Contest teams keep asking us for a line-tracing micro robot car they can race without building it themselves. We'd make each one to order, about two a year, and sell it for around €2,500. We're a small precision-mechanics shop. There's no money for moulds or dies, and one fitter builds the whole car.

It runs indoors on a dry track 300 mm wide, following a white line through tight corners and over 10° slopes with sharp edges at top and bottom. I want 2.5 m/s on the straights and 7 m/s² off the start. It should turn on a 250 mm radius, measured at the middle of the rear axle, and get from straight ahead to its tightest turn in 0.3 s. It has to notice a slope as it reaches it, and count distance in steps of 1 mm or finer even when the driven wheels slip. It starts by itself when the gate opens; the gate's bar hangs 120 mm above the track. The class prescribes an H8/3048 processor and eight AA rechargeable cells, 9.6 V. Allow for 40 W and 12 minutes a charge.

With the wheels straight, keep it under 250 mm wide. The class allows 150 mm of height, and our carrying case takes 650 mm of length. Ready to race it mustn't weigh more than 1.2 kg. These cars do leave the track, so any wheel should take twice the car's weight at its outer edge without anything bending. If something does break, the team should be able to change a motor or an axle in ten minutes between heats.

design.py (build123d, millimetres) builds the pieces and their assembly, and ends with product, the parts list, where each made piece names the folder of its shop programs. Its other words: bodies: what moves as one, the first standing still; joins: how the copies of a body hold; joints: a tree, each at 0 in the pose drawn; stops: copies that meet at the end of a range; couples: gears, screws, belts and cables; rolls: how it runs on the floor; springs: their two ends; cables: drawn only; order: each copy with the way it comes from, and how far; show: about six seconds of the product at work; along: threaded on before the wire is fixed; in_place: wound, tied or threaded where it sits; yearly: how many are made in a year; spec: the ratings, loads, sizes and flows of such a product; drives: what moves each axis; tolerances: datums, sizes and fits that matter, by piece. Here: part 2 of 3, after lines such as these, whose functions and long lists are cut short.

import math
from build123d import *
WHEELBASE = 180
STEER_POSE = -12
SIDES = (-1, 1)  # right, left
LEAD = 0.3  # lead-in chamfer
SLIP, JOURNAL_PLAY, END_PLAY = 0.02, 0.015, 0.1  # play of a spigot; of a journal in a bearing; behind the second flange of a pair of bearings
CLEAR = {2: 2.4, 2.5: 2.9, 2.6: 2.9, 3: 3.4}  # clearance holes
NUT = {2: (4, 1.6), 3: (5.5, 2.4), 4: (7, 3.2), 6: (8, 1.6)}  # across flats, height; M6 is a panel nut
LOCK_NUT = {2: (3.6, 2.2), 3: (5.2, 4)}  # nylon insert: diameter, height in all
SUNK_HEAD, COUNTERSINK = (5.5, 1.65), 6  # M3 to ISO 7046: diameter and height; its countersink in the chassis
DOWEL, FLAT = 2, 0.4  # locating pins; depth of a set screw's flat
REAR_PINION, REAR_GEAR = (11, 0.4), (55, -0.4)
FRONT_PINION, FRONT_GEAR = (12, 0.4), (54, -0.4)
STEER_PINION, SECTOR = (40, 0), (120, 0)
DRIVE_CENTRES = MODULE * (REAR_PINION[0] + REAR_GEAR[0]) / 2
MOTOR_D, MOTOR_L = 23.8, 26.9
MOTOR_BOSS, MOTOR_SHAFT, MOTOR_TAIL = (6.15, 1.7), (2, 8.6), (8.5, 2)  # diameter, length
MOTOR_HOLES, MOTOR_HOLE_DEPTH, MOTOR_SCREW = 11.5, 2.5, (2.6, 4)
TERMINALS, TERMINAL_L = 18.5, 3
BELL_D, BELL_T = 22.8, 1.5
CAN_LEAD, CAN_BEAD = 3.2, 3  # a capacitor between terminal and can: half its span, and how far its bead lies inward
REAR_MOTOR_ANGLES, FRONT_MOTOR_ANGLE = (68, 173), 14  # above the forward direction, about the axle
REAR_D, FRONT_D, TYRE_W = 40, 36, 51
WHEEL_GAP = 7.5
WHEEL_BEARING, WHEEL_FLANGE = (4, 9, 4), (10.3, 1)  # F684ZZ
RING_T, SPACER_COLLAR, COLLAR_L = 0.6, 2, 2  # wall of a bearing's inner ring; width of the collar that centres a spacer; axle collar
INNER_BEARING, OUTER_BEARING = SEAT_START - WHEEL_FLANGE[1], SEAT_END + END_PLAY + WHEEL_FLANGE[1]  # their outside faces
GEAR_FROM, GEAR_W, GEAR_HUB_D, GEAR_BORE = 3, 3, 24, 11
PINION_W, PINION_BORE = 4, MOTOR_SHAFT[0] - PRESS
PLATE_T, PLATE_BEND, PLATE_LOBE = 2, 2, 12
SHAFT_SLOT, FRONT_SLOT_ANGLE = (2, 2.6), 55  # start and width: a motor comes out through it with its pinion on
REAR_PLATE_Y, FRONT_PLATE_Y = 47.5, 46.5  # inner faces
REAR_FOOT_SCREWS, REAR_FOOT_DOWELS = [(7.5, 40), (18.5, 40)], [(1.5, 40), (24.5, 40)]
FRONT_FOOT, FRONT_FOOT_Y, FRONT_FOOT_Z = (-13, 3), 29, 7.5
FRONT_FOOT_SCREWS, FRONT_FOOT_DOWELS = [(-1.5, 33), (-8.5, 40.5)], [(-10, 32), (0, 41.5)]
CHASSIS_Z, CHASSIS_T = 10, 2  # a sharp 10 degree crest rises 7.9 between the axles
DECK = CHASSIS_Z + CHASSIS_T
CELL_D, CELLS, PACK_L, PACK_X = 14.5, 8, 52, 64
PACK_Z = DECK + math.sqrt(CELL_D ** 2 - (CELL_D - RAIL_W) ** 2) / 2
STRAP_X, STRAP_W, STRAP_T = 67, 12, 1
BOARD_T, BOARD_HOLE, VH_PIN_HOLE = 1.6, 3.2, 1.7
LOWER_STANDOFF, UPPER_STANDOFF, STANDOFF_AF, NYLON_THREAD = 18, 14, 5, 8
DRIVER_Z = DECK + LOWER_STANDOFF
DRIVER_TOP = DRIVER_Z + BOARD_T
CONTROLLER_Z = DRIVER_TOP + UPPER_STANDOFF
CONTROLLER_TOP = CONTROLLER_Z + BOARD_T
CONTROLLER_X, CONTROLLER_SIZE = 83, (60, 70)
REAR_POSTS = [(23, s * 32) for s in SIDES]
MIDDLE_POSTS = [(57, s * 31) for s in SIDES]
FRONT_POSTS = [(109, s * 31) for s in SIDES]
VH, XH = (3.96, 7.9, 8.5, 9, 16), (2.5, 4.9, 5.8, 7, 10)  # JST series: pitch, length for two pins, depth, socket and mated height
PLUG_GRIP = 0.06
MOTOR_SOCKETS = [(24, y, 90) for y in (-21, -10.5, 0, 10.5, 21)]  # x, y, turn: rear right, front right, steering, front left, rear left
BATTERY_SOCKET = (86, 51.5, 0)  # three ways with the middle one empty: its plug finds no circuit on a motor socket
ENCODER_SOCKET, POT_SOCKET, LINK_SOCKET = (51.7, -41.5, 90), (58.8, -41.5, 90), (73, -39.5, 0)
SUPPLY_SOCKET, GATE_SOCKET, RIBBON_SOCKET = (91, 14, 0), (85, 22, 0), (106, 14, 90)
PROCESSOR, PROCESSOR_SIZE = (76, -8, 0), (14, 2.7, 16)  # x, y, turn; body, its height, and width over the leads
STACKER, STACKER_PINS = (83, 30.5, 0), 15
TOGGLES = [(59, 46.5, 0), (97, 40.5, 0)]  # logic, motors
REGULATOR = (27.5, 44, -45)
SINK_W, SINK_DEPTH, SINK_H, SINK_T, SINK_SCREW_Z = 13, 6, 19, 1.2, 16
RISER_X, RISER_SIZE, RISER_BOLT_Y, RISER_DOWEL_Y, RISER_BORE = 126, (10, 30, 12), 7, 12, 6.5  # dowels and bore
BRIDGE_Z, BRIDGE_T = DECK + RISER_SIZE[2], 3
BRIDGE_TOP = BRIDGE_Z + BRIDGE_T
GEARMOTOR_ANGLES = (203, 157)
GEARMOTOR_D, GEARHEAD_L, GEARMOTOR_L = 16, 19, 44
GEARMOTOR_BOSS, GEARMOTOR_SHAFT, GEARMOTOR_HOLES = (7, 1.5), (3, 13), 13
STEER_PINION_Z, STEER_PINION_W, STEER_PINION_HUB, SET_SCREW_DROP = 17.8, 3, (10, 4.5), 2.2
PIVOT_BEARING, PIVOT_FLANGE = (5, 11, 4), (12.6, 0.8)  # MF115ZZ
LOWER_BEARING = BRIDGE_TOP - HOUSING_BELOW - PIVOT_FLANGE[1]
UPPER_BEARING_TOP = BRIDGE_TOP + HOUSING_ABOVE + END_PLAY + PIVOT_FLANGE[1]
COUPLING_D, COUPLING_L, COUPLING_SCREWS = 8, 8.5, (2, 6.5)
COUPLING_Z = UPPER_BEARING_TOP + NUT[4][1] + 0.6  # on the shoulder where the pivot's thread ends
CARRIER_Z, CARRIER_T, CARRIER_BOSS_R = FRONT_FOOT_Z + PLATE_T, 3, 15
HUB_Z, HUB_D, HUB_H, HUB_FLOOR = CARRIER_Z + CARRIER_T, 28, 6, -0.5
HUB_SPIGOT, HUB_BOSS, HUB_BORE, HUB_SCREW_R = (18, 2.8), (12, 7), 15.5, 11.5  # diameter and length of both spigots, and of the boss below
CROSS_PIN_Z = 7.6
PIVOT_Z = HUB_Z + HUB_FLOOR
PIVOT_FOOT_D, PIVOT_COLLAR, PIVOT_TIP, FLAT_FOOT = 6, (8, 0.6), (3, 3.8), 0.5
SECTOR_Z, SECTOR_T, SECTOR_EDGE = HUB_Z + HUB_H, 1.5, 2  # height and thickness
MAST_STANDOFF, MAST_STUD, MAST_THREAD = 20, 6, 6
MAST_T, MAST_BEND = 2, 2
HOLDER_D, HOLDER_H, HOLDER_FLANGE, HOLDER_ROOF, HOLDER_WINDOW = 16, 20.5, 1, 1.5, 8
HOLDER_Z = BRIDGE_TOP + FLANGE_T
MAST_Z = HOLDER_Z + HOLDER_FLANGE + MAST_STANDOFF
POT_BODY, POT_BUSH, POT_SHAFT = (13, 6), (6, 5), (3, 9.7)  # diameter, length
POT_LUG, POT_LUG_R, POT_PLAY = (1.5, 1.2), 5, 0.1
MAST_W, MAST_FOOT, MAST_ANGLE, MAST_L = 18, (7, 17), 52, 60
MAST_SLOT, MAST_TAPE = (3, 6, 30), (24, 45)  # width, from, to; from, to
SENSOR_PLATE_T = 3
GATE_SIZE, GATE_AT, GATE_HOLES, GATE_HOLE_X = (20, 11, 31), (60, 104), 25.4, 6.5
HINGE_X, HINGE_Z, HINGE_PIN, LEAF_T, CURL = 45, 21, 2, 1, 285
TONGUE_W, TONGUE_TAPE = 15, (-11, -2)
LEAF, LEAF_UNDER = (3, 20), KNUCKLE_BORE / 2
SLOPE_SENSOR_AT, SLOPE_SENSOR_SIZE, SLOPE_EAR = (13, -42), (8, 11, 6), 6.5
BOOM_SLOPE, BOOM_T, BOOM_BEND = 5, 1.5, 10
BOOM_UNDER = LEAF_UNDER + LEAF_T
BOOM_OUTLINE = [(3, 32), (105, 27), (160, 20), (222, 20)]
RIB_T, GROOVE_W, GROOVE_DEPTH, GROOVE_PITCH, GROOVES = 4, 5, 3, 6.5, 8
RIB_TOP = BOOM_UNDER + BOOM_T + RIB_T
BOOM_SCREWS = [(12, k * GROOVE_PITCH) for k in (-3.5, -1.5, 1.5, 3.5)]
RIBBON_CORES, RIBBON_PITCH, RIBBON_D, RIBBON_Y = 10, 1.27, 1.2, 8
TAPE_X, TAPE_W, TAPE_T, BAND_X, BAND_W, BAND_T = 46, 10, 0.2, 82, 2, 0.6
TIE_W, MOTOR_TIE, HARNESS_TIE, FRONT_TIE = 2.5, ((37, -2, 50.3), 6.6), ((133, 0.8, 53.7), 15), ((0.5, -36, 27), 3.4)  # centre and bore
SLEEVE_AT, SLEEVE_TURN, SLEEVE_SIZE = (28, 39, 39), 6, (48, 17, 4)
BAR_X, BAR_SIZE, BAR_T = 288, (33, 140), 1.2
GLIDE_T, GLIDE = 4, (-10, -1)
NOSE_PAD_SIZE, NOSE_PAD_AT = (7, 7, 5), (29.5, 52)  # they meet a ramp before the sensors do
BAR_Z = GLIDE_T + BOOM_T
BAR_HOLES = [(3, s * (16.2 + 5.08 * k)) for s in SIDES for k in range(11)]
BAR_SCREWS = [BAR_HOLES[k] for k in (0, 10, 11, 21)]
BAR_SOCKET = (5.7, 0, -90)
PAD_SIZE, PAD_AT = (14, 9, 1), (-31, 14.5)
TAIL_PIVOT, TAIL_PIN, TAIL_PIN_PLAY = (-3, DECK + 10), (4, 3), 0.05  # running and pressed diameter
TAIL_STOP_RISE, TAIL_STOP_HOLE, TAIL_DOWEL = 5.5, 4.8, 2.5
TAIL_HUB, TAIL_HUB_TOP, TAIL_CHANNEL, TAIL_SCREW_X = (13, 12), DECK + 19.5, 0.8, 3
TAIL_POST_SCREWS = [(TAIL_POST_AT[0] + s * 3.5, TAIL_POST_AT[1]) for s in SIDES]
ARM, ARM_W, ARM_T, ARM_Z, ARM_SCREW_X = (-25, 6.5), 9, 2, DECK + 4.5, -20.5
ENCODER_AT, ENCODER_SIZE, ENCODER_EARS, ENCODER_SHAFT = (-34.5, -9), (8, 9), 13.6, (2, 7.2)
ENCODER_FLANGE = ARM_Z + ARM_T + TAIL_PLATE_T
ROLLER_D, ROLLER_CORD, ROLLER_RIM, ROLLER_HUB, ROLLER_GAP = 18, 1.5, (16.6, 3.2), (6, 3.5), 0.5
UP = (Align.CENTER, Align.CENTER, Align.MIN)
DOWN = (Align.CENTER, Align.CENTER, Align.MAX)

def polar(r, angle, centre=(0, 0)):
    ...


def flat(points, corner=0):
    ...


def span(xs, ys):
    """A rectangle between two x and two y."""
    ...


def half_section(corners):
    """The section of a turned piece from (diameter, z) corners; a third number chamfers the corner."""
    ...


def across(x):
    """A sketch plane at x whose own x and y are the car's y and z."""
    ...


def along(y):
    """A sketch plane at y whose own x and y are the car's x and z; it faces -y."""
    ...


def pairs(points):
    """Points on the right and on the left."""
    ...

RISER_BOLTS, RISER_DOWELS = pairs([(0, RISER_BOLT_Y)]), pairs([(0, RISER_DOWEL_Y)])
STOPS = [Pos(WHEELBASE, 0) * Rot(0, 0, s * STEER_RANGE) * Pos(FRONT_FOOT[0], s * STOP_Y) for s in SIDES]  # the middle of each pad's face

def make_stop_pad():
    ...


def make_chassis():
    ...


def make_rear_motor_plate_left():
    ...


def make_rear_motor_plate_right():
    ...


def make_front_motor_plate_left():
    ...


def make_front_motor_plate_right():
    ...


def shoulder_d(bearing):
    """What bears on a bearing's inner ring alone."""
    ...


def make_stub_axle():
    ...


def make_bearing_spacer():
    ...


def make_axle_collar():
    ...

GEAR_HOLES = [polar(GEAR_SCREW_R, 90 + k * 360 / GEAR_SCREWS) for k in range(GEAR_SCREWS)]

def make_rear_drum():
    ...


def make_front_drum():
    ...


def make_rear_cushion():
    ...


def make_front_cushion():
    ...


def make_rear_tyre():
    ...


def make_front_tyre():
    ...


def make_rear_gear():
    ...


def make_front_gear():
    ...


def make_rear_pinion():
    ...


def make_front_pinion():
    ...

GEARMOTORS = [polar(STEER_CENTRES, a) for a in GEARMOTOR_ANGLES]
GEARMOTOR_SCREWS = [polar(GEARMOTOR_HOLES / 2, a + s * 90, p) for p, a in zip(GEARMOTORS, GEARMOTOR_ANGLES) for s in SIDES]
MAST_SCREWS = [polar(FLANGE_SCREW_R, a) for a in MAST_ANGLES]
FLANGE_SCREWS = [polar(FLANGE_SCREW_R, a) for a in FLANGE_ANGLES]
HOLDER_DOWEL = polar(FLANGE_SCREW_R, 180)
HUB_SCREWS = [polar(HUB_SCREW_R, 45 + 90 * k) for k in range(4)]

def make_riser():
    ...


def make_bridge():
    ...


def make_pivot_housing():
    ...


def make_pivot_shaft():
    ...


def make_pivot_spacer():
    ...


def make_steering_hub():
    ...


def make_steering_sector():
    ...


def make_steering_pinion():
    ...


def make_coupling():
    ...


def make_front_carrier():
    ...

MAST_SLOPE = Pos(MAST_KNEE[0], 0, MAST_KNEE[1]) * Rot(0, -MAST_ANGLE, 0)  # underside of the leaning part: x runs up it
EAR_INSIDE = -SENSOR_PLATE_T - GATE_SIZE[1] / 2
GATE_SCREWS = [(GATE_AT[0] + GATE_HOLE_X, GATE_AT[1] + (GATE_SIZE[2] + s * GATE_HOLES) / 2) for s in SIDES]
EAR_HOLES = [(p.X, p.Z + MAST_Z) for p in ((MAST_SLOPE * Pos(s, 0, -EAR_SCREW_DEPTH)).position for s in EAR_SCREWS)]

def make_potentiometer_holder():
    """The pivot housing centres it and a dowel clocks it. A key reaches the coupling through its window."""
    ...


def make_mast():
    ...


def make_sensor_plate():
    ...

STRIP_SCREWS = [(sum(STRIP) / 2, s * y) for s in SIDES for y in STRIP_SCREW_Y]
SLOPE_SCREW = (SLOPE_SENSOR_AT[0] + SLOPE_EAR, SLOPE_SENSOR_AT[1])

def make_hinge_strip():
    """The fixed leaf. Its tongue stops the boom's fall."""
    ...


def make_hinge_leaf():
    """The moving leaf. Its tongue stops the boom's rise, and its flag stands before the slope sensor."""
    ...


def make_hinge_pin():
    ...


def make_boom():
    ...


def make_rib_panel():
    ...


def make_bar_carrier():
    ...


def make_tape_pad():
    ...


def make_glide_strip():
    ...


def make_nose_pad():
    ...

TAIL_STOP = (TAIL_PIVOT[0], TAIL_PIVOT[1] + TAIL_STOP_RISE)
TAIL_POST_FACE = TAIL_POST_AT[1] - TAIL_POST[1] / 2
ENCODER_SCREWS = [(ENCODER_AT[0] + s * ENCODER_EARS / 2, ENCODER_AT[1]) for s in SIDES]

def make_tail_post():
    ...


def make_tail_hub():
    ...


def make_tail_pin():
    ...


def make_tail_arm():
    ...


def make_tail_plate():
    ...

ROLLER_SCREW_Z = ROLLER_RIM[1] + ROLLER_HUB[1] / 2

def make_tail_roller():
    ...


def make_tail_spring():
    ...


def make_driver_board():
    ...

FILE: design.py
def make_controller_board():
    with BuildPart() as board:
        with Locations((CONTROLLER_X, 0)):
            Box(*CONTROLLER_SIZE, BOARD_T, align=UP)
        with Locations(*MIDDLE_POSTS, *FRONT_POSTS):
            Hole(BOARD_HOLE / 2)
    return board.part


def make_sensor_board():
    with BuildPart() as board:
        Box(*BAR_SIZE, BAR_T, align=(Align.MIN, Align.CENTER, Align.MIN))
        with Locations(*BAR_HOLES):
            Hole(2.2 / 2)
    return board.part


# ---- Bought: fasteners
def screw(d, length, head_d, head_h, socket=0):
    """A button head with a hexagon socket, or a pan head with a cross recess."""
    rim = 0.15 * head_h if socket else 0.45 * head_h
    with BuildPart() as piece:
        with BuildSketch(Plane.XZ):
            with BuildLine():
                Polyline((head_d / 2, rim), (head_d / 2, 0), (d / 2, 0), (d / 2, 0.12 * d - length), (0.38 * d, -length), (0, -length), (0, head_h), (0.25 * head_d, head_h))
                RadiusArc((0.25 * head_d, head_h), (head_d / 2, rim), 0.5 * head_d)
            make_face()
        revolve(axis=Axis.Z)
        with BuildSketch(Plane.XY.offset(head_h)):
            if socket:
                RegularPolygon(socket / 2, 6, major_radius=False)
            else:
                Rectangle(d, 0.25 * d)
                Rectangle(0.25 * d, d)
        extrude(amount=-0.6 * head_h, mode=Mode.SUBTRACT)
    return piece.part


def button_screw(d, length):
    return screw(d, length, *{2.5: (4.7, 1.4, 1.5), 3: (5.7, 1.65, 2)}[d])


def pan_screw(d, length):
    return screw(d, length, *{2: (4, 1.6), 2.6: (4.5, 1.7), 3: (5.6, 2.4)}[d])


def sunk_screw(length):
    """M3 with a cross recess. Its origin is in the face that it is sunk into."""
    head_d, head_h = SUNK_HEAD
    root = (3 - COUNTERSINK) / 2
    with BuildPart() as piece:
        revolve(half_section([(0, root + head_h), (head_d, root + head_h), (head_d, (head_d - COUNTERSINK) / 2), (3, root), (3, root + head_h - length, 0.3), (0, root + head_h - length)]), Axis.Z)
        with BuildSketch(Plane.XY.offset(root + head_h)):
            Rectangle(3, 0.75)
            Rectangle(0.75, 3)
        extrude(amount=-0.6 * head_h, mode=Mode.SUBTRACT)
    return piece.part


def set_screw(length):
    with BuildPart() as piece:
        revolve(half_section([(0, -length), (2, -length, 0.24), (2, 0), (0, 0)]), Axis.Z)
        with BuildSketch():
            RegularPolygon(0.45, 6, major_radius=False)
        extrude(amount=-1.1, mode=Mode.SUBTRACT)
    return piece.part


def nut(d, nylon=False):
    flats, height = NUT[d]
    with BuildPart() as piece:
        with BuildSketch():
            RegularPolygon(flats / 2, 6, major_radius=False)
        extrude(amount=height)
        if nylon:
            Cylinder(LOCK_NUT[d][0] / 2, LOCK_NUT[d][1], align=UP)
        Hole(d / 2)
    return piece.part


def dowel(d, length):
    with BuildPart() as piece:
        revolve(half_section([(0, 0), (d, 0, d / 10), (d, length, d / 10), (0, length)]), Axis.Z)
    return piece.part


def standoff(length, depth, stud=0):
    with BuildPart() as piece:
        with BuildSketch():
            RegularPolygon(STANDOFF_AF / 2, 6, major_radius=False)
        extrude(amount=length)
        with Locations((0, 0, length)):
            Cylinder(3 / 2, depth, align=DOWN, mode=Mode.SUBTRACT)
        if stud:
            Cylinder(3 / 2, stud, align=DOWN)
        else:
            Cylinder(3 / 2, depth, align=UP, mode=Mode.SUBTRACT)
    return piece.part


RING_EDGE = 0.15


def inner_ring(size):
    bore, _, width = size
    with BuildPart() as ring:
        revolve(half_section([(bore, 0, RING_EDGE), (shoulder_d(size), 0), (shoulder_d(size), width), (bore, width, RING_EDGE)]), Axis.Z)
    return ring.part


def outer_ring(size, flange):
    """With its shields, which lie below the faces."""
    _, d, width = size
    face, shield = d - 2 * RING_T, shoulder_d(size) + 0.1
    with BuildPart() as ring:
        revolve(half_section([(face, 0), (flange[0], 0), flange, (d, flange[1]), (d, width, RING_EDGE), (face, width), (face, width - 0.3), (shield, width - 0.3), (shield, 0.3), (face, 0.3)]), Axis.Z)
    return ring.part


# ---- Bought: motors and sensors
TERMINAL_SPOTS = [(0, s * TERMINALS / 2) for s in SIDES]


def make_motor_can():
    with BuildPart() as can:
        revolve(half_section([(2.1, MOTOR_BOSS[1]), (MOTOR_BOSS[0], MOTOR_BOSS[1], 0.2), (MOTOR_BOSS[0], 0), (MOTOR_D - 0.6, 0, 0.6), (MOTOR_D - 0.6, -4), (MOTOR_D, -4.5), (MOTOR_D, -MOTOR_L),
                              (BELL_D, -MOTOR_L), (BELL_D, BELL_T - MOTOR_L), (2.1, BELL_T - MOTOR_L), (2.1, -19.5), (15.6, -19.5), (15.6, -4.5), (2.1, -4.5)]), Axis.Z)
        with GridLocations(0, MOTOR_HOLES, 1, 2):
            Cylinder(MOTOR_SCREW[0] / 2, MOTOR_HOLE_DEPTH, align=DOWN, mode=Mode.SUBTRACT)
        for s in SIDES:  # the stakes that hold the magnets
            with BuildSketch(along(s * (MOTOR_D / 2 - 1))):
                with Locations((0, -12)), GridLocations(6.5, 0, 2, 1):
                    SlotOverall(8, 2.6, rotation=90)
            extrude(amount=-2 * s, mode=Mode.SUBTRACT)
        with Locations(*[(x, y, BELL_T - MOTOR_L) for x, y in TERMINAL_SPOTS]):
            Box(2, 0.6, BELL_T + TERMINAL_L, align=DOWN)
    return can.part


def make_motor_end_bell():
    with BuildPart() as bell:
        with Locations((0, 0, -MOTOR_L)):
            Cylinder(BELL_D / 2, BELL_T, align=UP)
            Cylinder(MOTOR_TAIL[0] / 2, MOTOR_TAIL[1], align=DOWN)
            with Locations(*TERMINAL_SPOTS):
                Box(2, 0.6, BELL_T, align=UP, mode=Mode.SUBTRACT)
        Hole(2.1 / 2)
    return bell.part


def make_motor_rotor():
    d, length = MOTOR_SHAFT
    with BuildPart() as rotor:
        revolve(half_section([(0, length), (d, length, 0.2), (d, -5), (15, -5), (15, -19), (d, -19), (d, -MOTOR_L - MOTOR_TAIL[1]), (0, -MOTOR_L - MOTOR_TAIL[1])]), Axis.Z)
    return rotor.part


def capacitor(reach, offset):
    """A ceramic bead whose leads end on two terminals that lie reach to each side."""
    with BuildPart() as piece:
        with Locations((offset, 0)):
            Box(2.6, 3.6, 2)
        fillet(piece.edges(), 0.8)
        for s in SIDES:
            extrude(Pos(0, 0, -0.2) * flat([(1, s * (reach - 0.3)), (1, s * (reach + 0.3)), (1.4, s * (reach + 0.3)), (offset + 0.3, s), (offset - 0.3, s)]), 0.4)
    return piece.part


def make_can_capacitor():
    """It lies on the end bell, with one lead on a terminal and the other on the can's rim."""
    with BuildPart() as piece:
        with Locations((0, -CAN_BEAD)):
            Box(3.6, 2.6, 2, align=DOWN)
        fillet(piece.edges(), 0.8)
        for s in SIDES:
            extrude(flat([(s * CAN_LEAD, 0.3), (s * CAN_LEAD, -0.3), (s * 1.2, -CAN_BEAD), (s * 0.7, -CAN_BEAD)]), -0.4)
    return piece.part


GEARMOTOR_TERMINALS = 9


def make_gearmotor_case():
    d, boss = GEARMOTOR_D, GEARMOTOR_BOSS
    with BuildPart() as case:
        revolve(half_section([(3.1, -boss[1]), (boss[0] - SLIP, -boss[1], 0.2), (boss[0] - SLIP, 0), (d, 0, LEAD), (d, GEARHEAD_L - 0.3), (d - 0.6, GEARHEAD_L), (d, GEARHEAD_L + 0.3), (d, GEARMOTOR_L, 0.6),
                              (6, GEARMOTOR_L), (6, GEARMOTOR_L + 0.6), (0, GEARMOTOR_L + 0.6), (0, 7.2), (9, 7.2), (9, 4.8), (3.1, 4.8)]), Axis.Z)
        with GridLocations(0, GEARMOTOR_HOLES, 1, 2):
            Cylinder(1, 3.5, align=UP, mode=Mode.SUBTRACT)
        with Locations((0, 0, GEARMOTOR_L)), GridLocations(0, GEARMOTOR_TERMINALS, 1, 2):
            Box(2, 0.6, TERMINAL_L, align=UP)
    return case.part


def make_gearmotor_shaft():
    d, length = GEARMOTOR_SHAFT
    with BuildPart() as shaft:
        revolve(half_section([(0, -length), (d, -length, 0.2), (d, 5), (8.6, 5), (8.6, 7), (0, 7)]), Axis.Z)
        with Locations((d / 2 - FLAT, 0, -length)):
            Box(1, d, 8, align=(Align.MIN, Align.CENTER, Align.MIN), mode=Mode.SUBTRACT)
    return shaft.part


POT_PINS = [(-POT_BODY[0] / 2 - 2.5, 2.5 * k, 3) for k in (-1, 0, 1)]


def make_potentiometer():
    (d, h), (bush, bush_l) = POT_BODY, POT_BUSH
    with BuildPart() as pot:
        revolve(half_section([(3.1, -bush_l), (bush, -bush_l, LEAD), (bush, 0), (d, 0), (d, h, 0.5), (0, h), (0, 3.2), (9, 3.2), (9, 1.8), (3.1, 1.8)]), Axis.Z)
        with Locations(*POT_PINS):
            Box(3.5, 1, 0.5, align=(Align.MIN, Align.CENTER, Align.CENTER))
        with Locations((POT_LUG_R, 0)):
            Cylinder(POT_LUG[0] / 2, POT_LUG[1], align=DOWN)
    return pot.part


def make_potentiometer_shaft():
    d, length = POT_SHAFT
    with BuildPart() as shaft:
        revolve(half_section([(0, -length), (d - SLIP, -length, 0.2), (d - SLIP, 2), (8.6, 2), (8.6, 3), (0, 3)]), Axis.Z)
        with Locations((d / 2 - FLAT, 0, -length)):
            Box(1, d, 4, align=(Align.MIN, Align.CENTER, Align.MIN), mode=Mode.SUBTRACT)
    return shaft.part


def make_encoder():
    """Its origin is on the shaft, in the face that the shaft leaves."""
    (width, depth), top = ENCODER_SIZE, ENCODER_FLANGE - ROLLER_D / 2
    with BuildPart() as encoder:
        with Locations((0, depth / 2, top)):
            Box(width, depth, top + width / 2, align=DOWN)
        with BuildSketch(Plane.XY.offset(top)):
            with Locations((0, depth / 2)):
                SlotCenterToCenter(ENCODER_EARS, 7)
                Rectangle(width, depth)
                with GridLocations(ENCODER_EARS, 0, 2, 1):
                    Circle(CLEAR[2] / 2, mode=Mode.SUBTRACT)
        extrude(amount=2)
        with Locations((0, depth / 2, top + 2)):
            Box(6, depth, 2, align=UP)
        with Locations(Rot(90, 0, 0)):
            Cylinder(2.1 / 2, 5, align=DOWN, mode=Mode.SUBTRACT)
            with Locations((0, 0, -4.5)):
                Cylinder(3.2, 1.2, mode=Mode.SUBTRACT)
    return encoder.part


def make_encoder_shaft():
    d, length = ENCODER_SHAFT
    with BuildPart() as shaft:
        revolve(half_section([(0, length), (d, length, 0.2), (d, -4), (6, -4), (6, -5), (0, -5)]), Axis.Z)
    return shaft.part


def make_gate_sensor():
    length, width, height = GATE_SIZE
    with BuildPart() as sensor:
        with BuildSketch(Plane.XZ) as side:
            Rectangle(length, height, align=(Align.CENTER, Align.MIN))
            chamfer(side.vertices().sort_by_distance((-length, 0))[0], 5)
        extrude(amount=width / 2, both=True)
        fillet(sensor.edges().filter_by(Axis.Y), 0.8)
        with Locations(*[Pos(x - GATE_AT[0], 0, z - GATE_AT[1]) * Rot(90, 0, 0) for x, z in GATE_SCREWS]):
            Hole(3 / 2)
        with Locations((length / 2, 0, height / 2)):  # lens
            Box(0.8, width - 3, 17, mode=Mode.SUBTRACT)
        with Locations((0, 0, height)), GridLocations(5.5, 0, 3, 1):  # trimmers and lamp
            Cylinder(1.8, 0.8, align=UP)
            with Locations((0, 0, 0.8)):
                Box(0.6, 2.6, 0.8, mode=Mode.SUBTRACT)
    return sensor.part


def make_slope_sensor():
    length, width, height = SLOPE_SENSOR_SIZE
    with BuildPart() as sensor:
        Box(length, width, height, align=UP)
        chamfer(sensor.edges().group_by(Axis.Z)[-1], 0.6)
        with BuildSketch():
            with Locations((SLOPE_EAR / 2, 0)):
                SlotCenterToCenter(SLOPE_EAR, 5.5)
        extrude(amount=1.5)
        with Locations((SLOPE_EAR, 0)):
            Hole(CLEAR[2] / 2)
        with Locations(Pos(0, width / 2, height / 2 + 0.5) * Rot(90, 0, 0)), GridLocations(3.4, 0, 2, 1):  # emitter and receiver
            Cylinder(1.2, 1, mode=Mode.SUBTRACT)
    return sensor.part


# ---- Bought: supply, plugs and ties
def make_battery_pack():
    """Eight AA cells side by side, tabbed, cemented and sleeved."""
    with BuildPart() as pack:
        Box(PACK_L - 2, (CELLS - 1) * CELL_D, CELL_D - 5)
        with BuildPart(mode=Mode.PRIVATE) as cell:
            Cylinder(CELL_D / 2, PACK_L, rotation=(0, 90, 0))
            fillet(cell.edges().filter_by(GeomType.CIRCLE), 0.8)
        with GridLocations(0, CELL_D, 1, CELLS):
            add(cell.part)
    return pack.part


def make_battery_strap():
    """Across the cells and under the rails."""
    height = PACK_Z + CELL_D / 2 - CHASSIS_Z
    with BuildPart() as strap:
        with BuildSketch(Plane.YZ):
            with Locations((0, height / 2)):
                SlotCenterToCenter((CELLS - 1) * CELL_D, height + 2 * STRAP_T)
                SlotCenterToCenter((CELLS - 1) * CELL_D, height, mode=Mode.SUBTRACT)
        extrude(amount=STRAP_W / 2, both=True)
    return strap.part


def band(length, height, width, thickness):
    """A closed band round a rectangle in the xz plane."""
    with BuildPart() as piece:
        with BuildSketch(Plane.XZ):
            RectangleRounded(length + 2 * thickness, height + 2 * thickness, thickness)
            Rectangle(length, height, mode=Mode.SUBTRACT)
        extrude(amount=width / 2, both=True)
    return piece.part


def cable_tie(bore):
    with BuildPart() as tie:
        with BuildSketch(Plane.YZ):
            Circle(bore / 2 + 1)
            with Locations((0, bore / 2 + 2)):
                Rectangle(4.4, 3.6)
            Circle(bore / 2, mode=Mode.SUBTRACT)
        extrude(amount=TIE_W / 2, both=True)
    return tie.part


def make_ribbon_tape():
    half, hump = boom_half(TAPE_X + TAPE_W / 2), RIBBON_CORES * RIBBON_PITCH / 2 + 0.2
    line = [(-half, 0), (RIBBON_Y - hump - 2, 0), (RIBBON_Y - hump, RIBBON_D + 0.3), (RIBBON_Y + hump, RIBBON_D + 0.3), (RIBBON_Y + hump + 2, 0), (half, 0)]
    with BuildPart() as tape:
        extrude(Plane.YZ * flat(line + [(y, z + TAPE_T) for y, z in line[::-1]]), TAPE_W / 2, both=True)
    return tape.part


def make_tongue_tape():
    with BuildPart() as tape:
        extrude(span(TONGUE_TAPE, (-TONGUE_W / 2, TONGUE_W / 2)), TAPE_T)
    return tape.part


def boom_half(x):
    (x0, y0), (x1, y1) = BOOM_OUTLINE[:2]
    return y0 + (y1 - y0) * (x - x0) / (x1 - x0)


def make_ribbon_sleeve():
    length, width, height = SLEEVE_SIZE
    with BuildPart() as sleeve:
        for x, w, h in ((-length / 2, width - 1, height), (-length / 2 + 10, width + 3, height + 2), (length / 2, width - 1, height)):
            with BuildSketch(across(x)):
                SlotOverall(w, h)
        loft(ruled=True)
        with BuildSketch(Plane.YZ):
            SlotOverall(RIBBON_CORES * RIBBON_PITCH + 1.3, RIBBON_D + 0.8)
        extrude(amount=length, both=True, mode=Mode.SUBTRACT)
    return sleeve.part


def pin_xs(series, pins):
    return [(k - (pins - 1) / 2) * series[0] for k in range(pins)]


def shroud_length(series, pins):
    return series[1] + (pins - (2 if series is VH else 1)) * series[0]


def socket(series, pins):
    length, depth, height = shroud_length(series, pins), series[2], series[3]
    with BuildPart() as piece:
        Box(length, depth, height, align=UP)
        with Locations((0, 0, 2)):
            Box(length - 1.4, depth - 1.4, height, align=UP, mode=Mode.SUBTRACT)
            with Locations((0, -depth / 2)):  # keyway
                Box(1.6, 2, height, align=UP, mode=Mode.SUBTRACT)
    return piece.part


def plug(series, pins):
    length, depth, height = shroud_length(series, pins), series[2], series[4]
    with BuildPart() as piece:
        with Locations((0, 0, 2)):
            Box(length - 1.4 + PLUG_GRIP, depth - 1.4, height - 2, align=UP)
            with Locations((0, 0.7 - depth / 2)):  # key
                Box(1.4, 1.4, height - 2, align=UP)
        with Locations((0, 0, height)):
            Box(length, depth - 1.4, 1, align=DOWN)
            with Locations(*[(x, 0) for x in pin_xs(series, pins)]):
                Box(series[0] - 0.6, series[0] - 0.5, 2, align=DOWN, mode=Mode.SUBTRACT)
    return piece.part


IDC = (20.3, 8.9, 9, 13)  # DIN 41651 header, 2 x 5: length, width, height, mated height


def make_ribbon_socket():
    with BuildPart() as piece:
        Box(*IDC[:3], align=UP)
        with Locations((0, 0, 2.5)):
            Box(IDC[0] - 2.6, IDC[1] - 2.6, IDC[2], align=UP, mode=Mode.SUBTRACT)
            with Locations((0, -IDC[1] / 2)):
                Box(4.2, 3, IDC[2], align=UP, mode=Mode.SUBTRACT)
    return piece.part


def make_ribbon_plug():
    with BuildPart() as piece:
        with Locations((0, 0, 2.5)):
            Box(IDC[0] - 2.6 + PLUG_GRIP, IDC[1] - 2.6, IDC[3] - 2.5, align=UP)
            with Locations((0, 1.3 - IDC[1] / 2)):
                Box(3.8, 2, IDC[2] - 2.5, align=UP)
        with Locations((0, 0, IDC[3] - 2)):  # the ribbon's slot
            Box(RIBBON_CORES * RIBBON_PITCH, IDC[1], RIBBON_D, mode=Mode.SUBTRACT)
    return piece.part


def make_processor():
    """A flat pack with 25 leads a side, 0.5 apart."""
    body, height, over = PROCESSOR_SIZE
    leads = [Rot(0, 0, 90 * side) * Pos(body / 2, 0.5 * k, 0) for side in range(4) for k in range(-12, 13)]
    with BuildPart() as chip:
        with Locations((0, 0, 0.1)):
            Box(body, body, height, align=UP)
        with Locations(*leads):
            Box(0.8, 0.22, 1.5, align=UP)
            Box((over - body) / 2, 0.22, 0.2, align=(Align.MIN, Align.CENTER, Align.MIN))
    return chip.part


def make_stacking_header():
    with BuildPart() as header:
        Box(2.54 * STACKER_PINS, 5.08, 2.5, align=UP)
        with GridLocations(2.54, 2.54, STACKER_PINS, 2):
            Box(0.64, 0.64, UPPER_STANDOFF - 3, align=UP)
    return header.part


def make_stacking_socket():
    with BuildPart() as piece:
        Box(2.54 * STACKER_PINS, 5.08, 8.5, align=DOWN)
        with Locations((0, 0, -2)), GridLocations(2.54, 2.54, STACKER_PINS, 2):
            Box(1, 1, 7, align=DOWN, mode=Mode.SUBTRACT)
    return piece.part


def make_toggle_switch():
    with BuildPart() as switch:
        Box(12, 6.5, 9, align=UP)
        with Locations((0, 0, 9)):
            Cylinder(3, 6, align=UP)
        with Locations(Pos(0, 0, 13) * Rot(-12, 0, 0)):
            Cone(1, 1.4, 11, align=UP)
            with Locations((0, 0, 11)):
                Sphere(1.45)
    return switch.part


REGULATOR_BACK = 3.15  # TO-220: from the leads to the back of the tab


def make_regulator():
    with BuildPart() as chip:
        with Locations((0, REGULATOR_BACK, 3.5)):
            Box(10, 4.4, 9, align=(Align.CENTER, Align.MAX, Align.MIN))
            Box(10, 1.3, 15.5, align=(Align.CENTER, Align.MAX, Align.MIN))
        with GridLocations(2.54, 0, 3, 1):
            Box(1.2, 0.6, 3.5, align=UP)
        with Locations(Pos(0, 0, SINK_SCREW_Z) * Rot(90, 0, 0)):
            Hole(3.6 / 2)
    return chip.part


def make_heat_sink():
    back = REGULATOR_BACK + 2
    with BuildPart() as sink:
        with BuildSketch(Plane.XY.offset(1)):
            add(span((-SINK_W / 2, SINK_W / 2), (back - SINK_DEPTH - 1, back)))
            add(span((SINK_T - SINK_W / 2, SINK_W / 2 - SINK_T), (-SINK_DEPTH, REGULATOR_BACK)), mode=Mode.SUBTRACT)
        extrude(amount=SINK_H)
        with Locations(Pos(0, 0, SINK_SCREW_Z) * Rot(90, 0, 0)):
            Hole(3 / 2)
    return sink.part


def make_roller_tyre():
    with BuildPart() as ring:
        Torus((ROLLER_D - ROLLER_CORD) / 2, ROLLER_CORD / 2)
    return ring.part


# ---- Places
def at(point, z=0, turn=0):
    return Pos(point[0], point[1], z) * Rot(0, 0, turn)


def on_board(spot, z):
    return at(spot, z, spot[2])


def mesh(angle, gear, pinion):
    """How far a pinion at that angle about the gear is turned for its teeth to lie in the gear's gaps."""
    return angle + 180 + (180 + angle * gear[0]) / pinion[0]


FLIP = Rot(180, 0, 0)
OUTWARD = Rot(0, 90, 0)
TO_RIGHT = Rot(90, 0, 0)
HEAD = Pos(WHEELBASE, 0, 0)
FRONT = HEAD * Rot(0, 0, STEER_POSE)
HINGE = FRONT * Pos(HINGE_X, 0, HINGE_Z)
BOOM = HINGE * Rot(0, BOOM_SLOPE, 0)
BAR = FRONT * Pos(BAR_X, 0, 0)
MAST = HEAD * Pos(0, 0, MAST_Z)
SLEEVE = FRONT * Pos(SLEEVE_AT) * Rot(0, 0, SLEEVE_TURN)
ENCODER = Pos(ENCODER_AT[0], ENCODER_AT[1] - ENCODER_SIZE[1] / 2, ROLLER_D / 2)
ROLLER = ENCODER * TO_RIGHT * Pos(0, 0, ROLLER_GAP)
GATE = HEAD * Pos(GATE_AT[0], 0, GATE_AT[1])
HOLDER = HEAD * Pos(0, 0, HOLDER_Z)
POT = HOLDER * Pos(0, 0, HOLDER_H)
SIDEWAYS = Rot(0, 0, STEER_POSE - 90)  # the cross pin, the flats and the set screws look to the axle's right end
PIVOT = HEAD * SIDEWAYS
COUPLING = PIVOT * Pos(0, 0, COUPLING_Z)
SLOPE_SENSOR = HINGE * at(SLOPE_SENSOR_AT, -HINGE_PIN / 2)

WHEEL_NAMES = ["rear right wheel", "rear left wheel", "front right wheel", "front left wheel"]
WHEELS = [frame * Pos(0, s * (y + PLATE_T), d / 2) * Rot(-90 * s, 0, 0) for frame, y, d in ((Pos(), REAR_PLATE_Y, REAR_D), (FRONT, FRONT_PLATE_Y, FRONT_D)) for s in SIDES]
DRIVEN = [(w, -s * a) for w, s in enumerate(SIDES) for a in REAR_MOTOR_ANGLES] + [(2 + w, -s * FRONT_MOTOR_ANGLE) for w, s in enumerate(SIDES)]  # each motor's wheel, and its angle there
MOTORS = [WHEELS[w] * at(polar(DRIVE_CENTRES, a), -PLATE_T, a) for w, a in DRIVEN]
PINIONS = [WHEELS[w] * at(polar(DRIVE_CENTRES, a), MOTOR_SHAFT[1] - PLATE_T - PINION_W, mesh(a, *((REAR_GEAR, REAR_PINION) if w < 2 else (FRONT_GEAR, FRONT_PINION)))) for w, a in DRIVEN]
STEER_MOTORS = [HEAD * at(p, BRIDGE_TOP, a) for p, a in zip(GEARMOTORS, GEARMOTOR_ANGLES)]
STEER_TURNS = [(STEER_POSE + mesh(a - STEER_POSE, SECTOR, STEER_PINION) - a + 180) % (360 / STEER_PINION[0]) + a for a in GEARMOTOR_ANGLES]
STEER_PINIONS = [HEAD * at(p, STEER_PINION_Z, turn) for p, turn in zip(GEARMOTORS, STEER_TURNS)]
PIVOT_BEARINGS = [HEAD * Pos(0, 0, LOWER_BEARING), HEAD * Pos(0, 0, UPPER_BEARING_TOP) * FLIP]
WHEEL_BEARINGS = [w * seat for w in WHEELS for seat in (Pos(0, 0, INNER_BEARING), Pos(0, 0, OUTER_BEARING) * FLIP)]
CAN_CAPACITORS = [m * at((-1 - CAN_LEAD, y), -MOTOR_L, 0 if y > 0 else 180) for m in MOTORS for _, y in TERMINAL_SPOTS]
POWER_SOCKETS, BATTERY = [on_board(p, DRIVER_TOP) for p in MOTOR_SOCKETS], on_board(BATTERY_SOCKET, DRIVER_TOP)
SENSOR_SOCKETS = [on_board(ENCODER_SOCKET, DRIVER_TOP), on_board(POT_SOCKET, DRIVER_TOP), on_board(GATE_SOCKET, CONTROLLER_TOP)]
LINK, SUPPLY = on_board(LINK_SOCKET, DRIVER_TOP), on_board(SUPPLY_SOCKET, CONTROLLER_TOP)
RIBBON_SOCKETS = [on_board(RIBBON_SOCKET, CONTROLLER_TOP), BAR * on_board(BAR_SOCKET, BAR_Z + BAR_T)]
SINK = on_board(REGULATOR, DRIVER_TOP)
STANDOFFS = {"Mast": (MAST_STANDOFF, MAST_THREAD, MAST_STUD), "Lower": (LOWER_STANDOFF, NYLON_THREAD),
             "Middle": (UPPER_STANDOFF, UPPER_STANDOFF / 2), "Upper": (UPPER_STANDOFF, NYLON_THREAD, NYLON_THREAD)}  # length, depth of thread, stud

if __name__ == "__main__":
    m2x5, m2x6, m2x8, m2x10 = (pan_screw(2, length) for length in (5, 6, 8, 10))
    m3x5, m3x6, m3x8, m3x10 = (button_screw(3, length) for length in (5, 6, 8, 10))
    nut2, nut3 = nut(2, nylon=True), nut(3, nylon=True)

    def many(piece, places):
        return [place * piece for place in places]

    assembly = Compound(children=[
        Pos(0, 0, CHASSIS_Z) * make_chassis(),  # Chassis-1
        Pos(0, -REAR_PLATE_Y, 0) * make_rear_motor_plate_right(),  # Rear motor plate right-1
        Pos(0, REAR_PLATE_Y, 0) * make_rear_motor_plate_left(),  # Rear motor plate left-1
        *many(dowel(DOWEL, 4), [at(p, CHASSIS_Z) for p in pairs(REAR_FOOT_DOWELS)]),  # Rear foot dowel
        *many(m3x8, [at(p, CHASSIS_Z) * FLIP for p in pairs(REAR_FOOT_SCREWS)]),  # Rear foot screw
        *many(nut3, [at(p, DECK + PLATE_T) for p in pairs(REAR_FOOT_SCREWS)]),  # Rear foot nut
        FRONT * Pos(0, -FRONT_PLATE_Y, 0) * make_front_motor_plate_right(),  # Front motor plate right-1
        FRONT * Pos(0, FRONT_PLATE_Y, 0) * make_front_motor_plate_left(),  # Front motor plate left-1
        *many(dowel(DOWEL, 5), [FRONT * at(p, FRONT_FOOT_Z) for p in pairs(FRONT_FOOT_DOWELS)]),  # Front foot dowel
        *many(m3x5, [FRONT * at(p, FRONT_FOOT_Z) * FLIP for p in pairs(FRONT_FOOT_SCREWS)]),  # Front foot screw
        *many(make_stub_axle(), WHEELS),  # Stub axle
        *many(nut3, [w * Pos(0, 0, -PLATE_T) * FLIP for w in WHEELS]),  # Axle nut
        *many(inner_ring(WHEEL_BEARING), WHEEL_BEARINGS),  # Wheel bearing inner ring
        *many(outer_ring(WHEEL_BEARING, WHEEL_FLANGE), WHEEL_BEARINGS),  # Wheel bearing outer ring
        *many(make_bearing_spacer(), [w * Pos(0, 0, INNER_BEARING + WHEEL_BEARING[2]) for w in WHEELS]),  # Bearing spacer
        *many(make_axle_collar(), [w * Pos(0, 0, OUTER_BEARING) for w in WHEELS]),  # Axle collar
        *many(nut3, [w * Pos(0, 0, OUTER_BEARING + COLLAR_L) for w in WHEELS]),  # Wheel nut
        *many(make_rear_drum(), WHEELS[:2]),  # Rear drum
        *many(make_front_drum(), WHEELS[2:]),  # Front drum
        *many(make_rear_cushion(), [w * Pos(0, 0, WHEEL_GAP) for w in WHEELS[:2]]),  # Rear cushion
        *many(make_front_cushion(), [w * Pos(0, 0, WHEEL_GAP) for w in WHEELS[2:]]),  # Front cushion

        *many(make_rear_tyre(), [w * Pos(0, 0, WHEEL_GAP) for w in WHEELS[:2]]),  # Rear tyre
        *many(make_front_tyre(), [w * Pos(0, 0, WHEEL_GAP) for w in WHEELS[2:]]),  # Front tyre
        *many(make_rear_gear(), WHEELS[:2]),  # Rear gear
        *many(make_front_gear(), WHEELS[2:]),  # Front gear
        *many(m2x10, [w * at(p, GEAR_FROM) * FLIP for w in WHEELS for p in GEAR_HOLES]),  # Gear screw
        *many(make_motor_can(), MOTORS),  # Motor can
        *many(make_motor_end_bell(), MOTORS),  # Motor end bell
        *many(make_motor_rotor(), MOTORS),  # Motor rotor
        *many(capacitor(TERMINALS / 2, 7), [m * Pos(0, 0, -MOTOR_L - 1.5) for m in MOTORS]),  # Motor capacitor
        *many(make_can_capacitor(), CAN_CAPACITORS),  # Can capacitor
        *many(pan_screw(*MOTOR_SCREW), [m * Pos(0, s * MOTOR_HOLES / 2, PLATE_T) for m in MOTORS for s in SIDES]),  # Motor screw
        *many(make_rear_pinion(), PINIONS[:4]),  # Rear pinion
        *many(make_front_pinion(), PINIONS[4:]),  # Front pinion
        Pos(RISER_X, 0, DECK) * make_riser(),  # Riser-1
        *many(dowel(DOWEL, 16), [Pos(RISER_X, y, CHASSIS_Z) for _, y in RISER_DOWELS]),  # Riser dowel
        *many(sunk_screw(25), [Pos(RISER_X, y, CHASSIS_Z) * FLIP for _, y in RISER_BOLTS]),  # Riser bolt
        *many(nut3, [Pos(RISER_X, y, BRIDGE_TOP) for _, y in RISER_BOLTS]),  # Riser nut
        *many(make_stop_pad(), [Pos(0, 0, CARRIER_Z) * stop for stop in STOPS]),  # Stop pad
        HEAD * Pos(0, 0, BRIDGE_Z) * make_bridge(),  # Bridge-1
        *many(make_gearmotor_case(), STEER_MOTORS),  # Steering gearmotor
        *many(make_gearmotor_shaft(), [p * Pos(0, 0, BRIDGE_TOP - STEER_PINION_Z) for p in STEER_PINIONS]),  # Gearmotor shaft
        *many(capacitor(GEARMOTOR_TERMINALS / 2, 4.5), [m * Pos(0, 0, GEARMOTOR_L + 1.7) for m in STEER_MOTORS]),  # Gearmotor capacitor
        *many(m2x6, [HEAD * at(p, BRIDGE_Z) * FLIP for p in GEARMOTOR_SCREWS]),  # Gearmotor screw
        *many(make_steering_pinion(), STEER_PINIONS),  # Steering pinion
        *many(set_screw(4), [p * Pos(GEARMOTOR_SHAFT[0] / 2 - FLAT + 4, 0, -SET_SCREW_DROP) * OUTWARD for p in STEER_PINIONS]),  # Pinion set screw
        HEAD * Pos(0, 0, BRIDGE_TOP) * make_pivot_housing(),  # Pivot housing-1
        *many(m3x6, [HOLDER * at(p, HOLDER_FLANGE) for p in FLANGE_SCREWS]),  # Housing screw
        *many(inner_ring(PIVOT_BEARING), PIVOT_BEARINGS),  # Pivot bearing inner ring
        *many(outer_ring(PIVOT_BEARING, PIVOT_FLANGE), PIVOT_BEARINGS),  # Pivot bearing outer ring
        FRONT * Pos(0, 0, LOWER_BEARING + PIVOT_BEARING[2]) * make_pivot_spacer(),  # Pivot spacer-1
        PIVOT * Pos(0, 0, PIVOT_Z) * make_pivot_shaft(),  # Pivot shaft-1
        PIVOT * Pos(-HUB_BOSS[0] / 2, 0, CROSS_PIN_Z) * OUTWARD * dowel(DOWEL, HUB_BOSS[0]),  # Cross pin-1
        FRONT * Pos(0, 0, UPPER_BEARING_TOP) * nut(4),  # Pivot nut-1
        COUPLING * make_coupling(),  # Coupling-1
        *many(set_screw(3), [COUPLING * Pos(PIVOT_TIP[0] / 2 - FLAT + 3, 0, z) * OUTWARD for z in COUPLING_SCREWS]),  # Coupling set screw
        FRONT * Pos(0, 0, CARRIER_Z) * make_front_carrier(),  # Front carrier-1
        PIVOT * Pos(0, 0, HUB_Z) * make_steering_hub(),  # Steering hub-1
        FRONT * Pos(0, 0, SECTOR_Z) * make_steering_sector(),  # Steering sector-1
        *many(button_screw(2.5, 10), [FRONT * at(p, SECTOR_Z + SECTOR_T) for p in HUB_SCREWS]),  # Hub screw
        *many(standoff(*STANDOFFS["Mast"]), [HOLDER * at(p, HOLDER_FLANGE) for p in MAST_SCREWS]),  # Mast standoff
        HEAD * at(HOLDER_DOWEL, BRIDGE_Z + 1) * dowel(DOWEL, 5),  # Holder dowel-1
        HOLDER * make_potentiometer_holder(),  # Potentiometer holder-1
        POT * make_potentiometer(),  # Potentiometer-1
        POT * SIDEWAYS * make_potentiometer_shaft(),  # Potentiometer shaft-1
        POT * Pos(0, 0, -HOLDER_ROOF) * FLIP * Rot(0, 0, 30) * nut(6),  # Potentiometer nut-1
        MAST * make_mast(),  # Mast-1
        *many(pan_screw(3, 6), [MAST * at(p, MAST_T) for p in MAST_SCREWS]),  # Mast screw
        MAST * MAST_SLOPE * Pos(sum(MAST_TAPE) / 2, 0, MAST_T / 2) * Rot(0, 0, 90) * band(MAST_W, MAST_T, MAST_TAPE[1] - MAST_TAPE[0], 0.5),  # Mast tape-1
        HEAD * Pos(0, EAR_INSIDE + SENSOR_PLATE_T, 0) * TO_RIGHT * make_sensor_plate(),  # Sensor plate-1
        *many(m2x8, [HEAD * Pos(x, EAR_INSIDE - MAST_T, z) * TO_RIGHT for x, z in EAR_HOLES]),  # Ear screw
        *many(nut2, [HEAD * Pos(x, EAR_INSIDE + SENSOR_PLATE_T, z) * TO_RIGHT * FLIP for x, z in EAR_HOLES]),  # Ear nut
        GATE * make_gate_sensor(),  # Gate sensor-1
        *many(m3x10, [HEAD * Pos(x, EAR_INSIDE, z) * TO_RIGHT for x, z in GATE_SCREWS]),  # Gate screw
        HINGE * make_hinge_strip(),  # Hinge strip-1
        *many(pan_screw(3, 8), [HINGE * at(p, -HINGE_PIN / 2) for p in STRIP_SCREWS]),  # Strip screw
        *many(nut3, [HINGE * at(p, -HINGE_PIN / 2 - LEAF_T - PLATE_T) * FLIP for p in STRIP_SCREWS]),  # Strip nut
        SLOPE_SENSOR * make_slope_sensor(),  # Slope sensor-1
        HINGE * at(SLOPE_SCREW, 1.5 - HINGE_PIN / 2) * m2x5,  # Slope screw-1
        HINGE * at(SLOPE_SCREW, -HINGE_PIN / 2 - LEAF_T) * FLIP * nut2,  # Slope nut-1
        HINGE * TO_RIGHT * make_hinge_pin(),  # Hinge pin-1
        BOOM * make_hinge_leaf(),  # Hinge leaf-1
        BOOM * Pos(0, 0, BOOM_UNDER) * make_tongue_tape(),  # Tongue tape-1
        BOOM * make_boom(),  # Boom-1
        BOOM * Pos(0, 0, BOOM_UNDER + BOOM_T) * make_rib_panel(),  # Rib panel-1
        *many(m2x6, [BOOM * at(p, RIB_TOP - GROOVE_DEPTH) for p in BOOM_SCREWS]),  # Boom screw
        *many(nut2, [BOOM * at(p, LEAF_UNDER) * FLIP for p in BOOM_SCREWS]),  # Boom nut
        BOOM * Pos(TAPE_X, 0, RIB_TOP) * make_ribbon_tape(),  # Ribbon tape-1
        BOOM * Pos(BAND_X, 0, (RIB_TOP + BOOM_UNDER) / 2) * Rot(0, 0, 90) * band(2 * boom_half(BAND_X), RIB_T + BOOM_T, BAND_W, BAND_T),  # Rubber band-1
        SLEEVE * make_ribbon_sleeve(),  # Ribbon sleeve-1
        *many(make_tape_pad(), [BAR * Pos(PAD_AT[0], s * PAD_AT[1], BAR_Z) for s in SIDES]),  # Tape pad
        BAR * Pos(0, 0, GLIDE_T) * make_bar_carrier(),  # Bar carrier-1
        BAR * Pos(sum(GLIDE) / 2, 0, 0) * make_glide_strip(),  # Glide strip-1
        BAR * Pos(0, 0, BAR_Z) * make_sensor_board(),  # Sensor board-1
        *many(make_nose_pad(), [BAR * Pos(NOSE_PAD_AT[0], s * NOSE_PAD_AT[1], BAR_Z - NOSE_PAD_SIZE[2]) for s in SIDES]),  # Nose pad
        *many(m2x5, [BAR * at(p, BAR_Z + BAR_T) for p in BAR_SCREWS]),  # Bar screw
        *many(nut2, [BAR * at(p, GLIDE_T) * FLIP for p in BAR_SCREWS]),  # Bar nut
        make_tail_post(),  # Tail post-1
        *many(m2x6, [at(p, CHASSIS_Z) * FLIP for p in TAIL_POST_SCREWS]),  # Post screw
        Pos(TAIL_STOP[0], TAIL_POST_FACE + 6, TAIL_STOP[1]) * TO_RIGHT * dowel(TAIL_DOWEL, 12),  # Tail dowel-1
        Pos(TAIL_PIVOT[0], TAIL_POST_FACE, TAIL_PIVOT[1]) * TO_RIGHT * make_tail_pin(),  # Tail pin-1
        make_tail_hub(),  # Tail hub-1
        Pos(0, 0, ARM_Z) * make_tail_arm(),  # Tail arm-1
        Pos(TAIL_SCREW_X, 0, TAIL_HUB_TOP) * pan_screw(2, 16),  # Tail screw-1
        Pos(TAIL_SCREW_X, 0, CHASSIS_Z) * FLIP * pan_screw(2, 4),  # Spring screw-1
        Pos(TAIL_SCREW_X, 0, DECK) * make_tail_spring(),  # Tail spring-1
        Pos(0, 0, ARM_Z + ARM_T) * make_tail_plate(),  # Tail plate-1
        Pos(ARM_SCREW_X, 0, ENCODER_FLANGE) * pan_screw(3, 10),  # Arm screw-1
        Pos(ARM_SCREW_X, 0, ARM_Z) * FLIP * nut3,  # Arm nut-1
        ENCODER * make_encoder(),  # Encoder-1
        ENCODER * TO_RIGHT * make_encoder_shaft(),  # Encoder shaft-1
        *many(m2x6, [at(p, ENCODER_FLANGE + 2) for p in ENCODER_SCREWS]),  # Encoder screw
        ROLLER * Rot(0, 0, 90) * make_tail_roller(),  # Tail roller-1
        ROLLER * Pos(0, 0, ROLLER_RIM[1] / 2) * make_roller_tyre(),  # Roller tyre-1
        ROLLER * Rot(0, 0, 90) * Pos(ENCODER_SHAFT[0] / 2 + 2, 0, ROLLER_SCREW_Z) * OUTWARD * set_screw(2),  # Roller set screw-1
        Pos(PACK_X, 0, PACK_Z) * make_battery_pack(),  # Battery pack-1
        Pos(STRAP_X, 0, CHASSIS_Z) * make_battery_strap(),  # Battery strap-1
        *many(standoff(*STANDOFFS["Lower"]), [at(p, DECK) for p in REAR_POSTS + FRONT_POSTS]),  # Lower standoff
        *many(sunk_screw(8), [at(p, CHASSIS_Z) * FLIP for p in REAR_POSTS + FRONT_POSTS]),  # Standoff screw
        Pos(0, 0, DRIVER_Z) * make_driver_board(),  # Driver board-1
        *many(m3x8, [at(p, DRIVER_TOP) for p in REAR_POSTS]),  # Driver screw
        *many(standoff(*STANDOFFS["Upper"]), [at(p, DRIVER_TOP) for p in FRONT_POSTS]),  # Upper standoff
        *many(standoff(*STANDOFFS["Middle"]), [at(p, DRIVER_TOP) for p in MIDDLE_POSTS]),  # Middle standoff
        *many(m3x8, [at(p, DRIVER_Z) * FLIP for p in MIDDLE_POSTS]),  # Middle screw
        Pos(0, 0, CONTROLLER_Z) * make_controller_board(),  # Controller board-1
        on_board(PROCESSOR, CONTROLLER_TOP) * make_processor(),  # Processor-1
        *many(m3x8, [at(p, CONTROLLER_TOP) for p in MIDDLE_POSTS + FRONT_POSTS]),  # Controller screw
        on_board(STACKER, DRIVER_TOP) * make_stacking_header(),  # Stacking header-1
        on_board(STACKER, CONTROLLER_Z) * make_stacking_socket(),  # Stacking socket-1
        *many(make_toggle_switch(), [on_board(p, DRIVER_TOP) for p in TOGGLES]),  # Toggle switch
        SINK * make_regulator(),  # Regulator-1
        SINK * make_heat_sink(),  # Heat sink-1
        SINK * Pos(0, REGULATOR_BACK - 1.3, SINK_SCREW_Z) * TO_RIGHT * button_screw(3, 4),  # Sink screw-1
        *many(socket(VH, 2), POWER_SOCKETS),  # Power socket
        *many(plug(VH, 2), POWER_SOCKETS),  # Power plug
        BATTERY * socket(VH, 3),  # Battery socket-1
        BATTERY * plug(VH, 3),  # Battery plug-1
        *many(socket(XH, 3), SENSOR_SOCKETS),  # Sensor socket
        *many(plug(XH, 3), SENSOR_SOCKETS),  # Sensor plug
        LINK * socket(XH, 6),  # Link socket-1
        LINK * plug(XH, 6),  # Link plug-1
        SUPPLY * socket(XH, 2),  # Supply socket-1
        SUPPLY * plug(XH, 2),  # Supply plug-1
        *many(make_ribbon_socket(), RIBBON_SOCKETS),  # Ribbon socket
        *many(make_ribbon_plug(), RIBBON_SOCKETS),  # Ribbon plug
        Pos(MOTOR_TIE[0]) * Rot(0, 30, 0) * cable_tie(MOTOR_TIE[1]),  # Motor lead tie-1
        Pos(HARNESS_TIE[0]) * cable_tie(HARNESS_TIE[1]),  # Harness tie-1
        FRONT * Pos(FRONT_TIE[0]) * Rot(0, 0, 90) * cable_tie(FRONT_TIE[1]),  # Front lead tie-1
    ])


# ---- The product
def copies(name, *numbers):
    return [f"{name}-{n}" for n in numbers]


def first(name, count):
    return copies(name, *range(1, count + 1))


def spot(frame, x=0, y=0, z=0):
    return [round(v, 3) for v in (frame * Pos(x, y, z)).position]


def way(frame, x=0, y=0, z=0):
    return [round(v, 5) for v in (frame * Pos(x, y, z)).position - frame.position]


def put(names, source, travel=40):
    return {"put": [names] if isinstance(names, str) else names, "from": source, "travel": travel}


def group(name, start, *steps):
    return {"group": name, "steps": [{"put": [start] if isinstance(start, str) else start}, *steps]}


def wound(*names):
    return {"put": list(names), "in_place": "wound"}


ABOVE, BELOW, LEFT, RIGHT = [0, 0, 1], [0, 0, -1], [0, 1, 0], [0, -1, 0]
wheel_part = lambda w, name: f"{'Rear' if w < 2 else 'Front'} {name}-{w % 2 + 1}"
pinion = lambda m: f"Rear pinion-{m + 1}" if m < 4 else f"Front pinion-{m - 3}"
bearing = lambda kind, n: [f"{kind} bearing inner ring-{n}", f"{kind} bearing outer ring-{n}"]
motors_of = lambda w: [m for m, (wheel, _) in enumerate(DRIVEN) if wheel == w]
carried_by = lambda w: "frame" if w < 2 else "front axle"


def on_plate(w):
    """What stands still with a wheel's motor plate."""
    parts = [f"{name}-{w + 1}" for name in ("Stub axle", "Axle nut", "Bearing spacer", "Axle collar", "Wheel nut")] + copies("Wheel bearing inner ring", 2 * w + 1, 2 * w + 2)
    for m in motors_of(w):
        parts += [f"Motor {name}-{m + 1}" for name in ("can", "end bell", "capacitor")] + copies("Can capacitor", 2 * m + 1, 2 * m + 2) + copies("Motor screw", 2 * m + 1, 2 * m + 2)
    return parts


def axle_steps(w):
    return [put(f"Stub axle-{w + 1}", way(WHEELS[w], z=1), 15), put(f"Axle nut-{w + 1}", way(WHEELS[w], z=-1), 8)]


def wheel_steps(w):
    """Puts one wheel's motors on their plate, builds the wheel, and puts it on its axle."""
    out, back, steps = way(WHEELS[w], z=1), way(WHEELS[w], z=-1), []
    for m in motors_of(w)[::-1]:
        slot = DRIVEN[m][1] if w < 2 else math.copysign(FRONT_SLOT_ANGLE, DRIVEN[m][1])
        steps += [group(f"motor {m + 1}", [f"Motor {name}-{m + 1}" for name in ("can", "end bell", "rotor")], put(pinion(m), out, 15),
                        put(copies("Can capacitor", 2 * m + 1, 2 * m + 2), back, 10), put(f"Motor capacitor-{m + 1}", back, 10)),
                  {"put": [f"@motor {m + 1}"], "path": [way(WHEELS[w], z=-PLATE_T), way(WHEELS[w], *polar(40, slot))]},
                  put(copies("Motor screw", 2 * m + 1, 2 * m + 2), out, 15)]
    return steps + [
        group(WHEEL_NAMES[w], wheel_part(w, "drum"), put(bearing("Wheel", 2 * w + 1), back, 15), put(f"Bearing spacer-{w + 1}", out, 55), put(bearing("Wheel", 2 * w + 2), out, 35),
              put(wheel_part(w, "gear"), back, 15), put(copies("Gear screw", 3 * w + 1, 3 * w + 2, 3 * w + 3), back, 20), wound(wheel_part(w, "cushion")), wound(wheel_part(w, "tyre"))),
        put("@" + WHEEL_NAMES[w], out, 45), put(f"Axle collar-{w + 1}", out, 50), put(f"Wheel nut-{w + 1}", out, 50)]


def rear_plate_steps(w, plate):
    """The foot drops onto its dowels, and is bolted down before the motors cover its nuts."""
    return [group(f"plate {w + 1}", plate, *axle_steps(w)), put(f"@plate {w + 1}", ABOVE),
            put(copies("Rear foot screw", 2 * w + 1, 2 * w + 2), BELOW), put(copies("Rear foot nut", 2 * w + 1, 2 * w + 2), ABOVE)]


def front_drive_steps(w, plate):
    """The foot rises onto its dowels."""
    return [group(f"drive {w + 1}", plate, *axle_steps(w), *wheel_steps(w)), {"put": [f"@drive {w + 1}"], "path": [[0, 0, -2.5], way(WHEELS[w], z=50)]}]


def lead(d, colour, stations, start=None, end=None):
    """A wire through (body, point) stations; it leaves the first and enters the last along start and end."""
    points = [Vector(p) for _, p in stations]
    steps = [(b - a).normalized() for a, b in zip(points, points[1:])]
    ways = [Vector(start) if start else steps[0], *(a + b for a, b in zip(steps, steps[1:])), Vector(end) if end else steps[-1]]
    return {"d": d, "finish": colour + " plastic", "through": [[body, [round(v, 2) for v in p], [round(v, 3) for v in w.normalized()]] for (body, _), p, w in zip(stations, points, ways)]}


def fixed(*points, shift=(0, 0, 0)):
    return [("frame", Vector(p) + Vector(shift)) for p in points]


def steered(*points, shift=(0, 0, 0)):
    return [("front axle", spot(FRONT, *(Vector(p) + Vector(shift)))) for p in points]


def contact(place, series, pins, k):
    return [("frame", spot(place, pin_xs(series, pins)[k], 0, series[4] - 1))]


def terminal(m, k):
    """Terminal 0 is the one that lies ahead of or above the other."""
    return [(carried_by(DRIVEN[m][0]), spot(MOTORS[m], 0, (2 * k - 1) * -SIDES[DRIVEN[m][0] % 2] * TERMINALS / 2, -MOTOR_L - TERMINAL_L))]


def forward(lane, high):
    """From the motor plugs under the controller board to between the steering motors."""
    return fixed((37, 0.8 * lane - 2, 50 + high), (46, lane - 3, 42 + high), (58, lane - 3, 39 + high), (110, lane - 2, 39 + high), (132, lane, 41 + high), (148, lane, 42 + high))
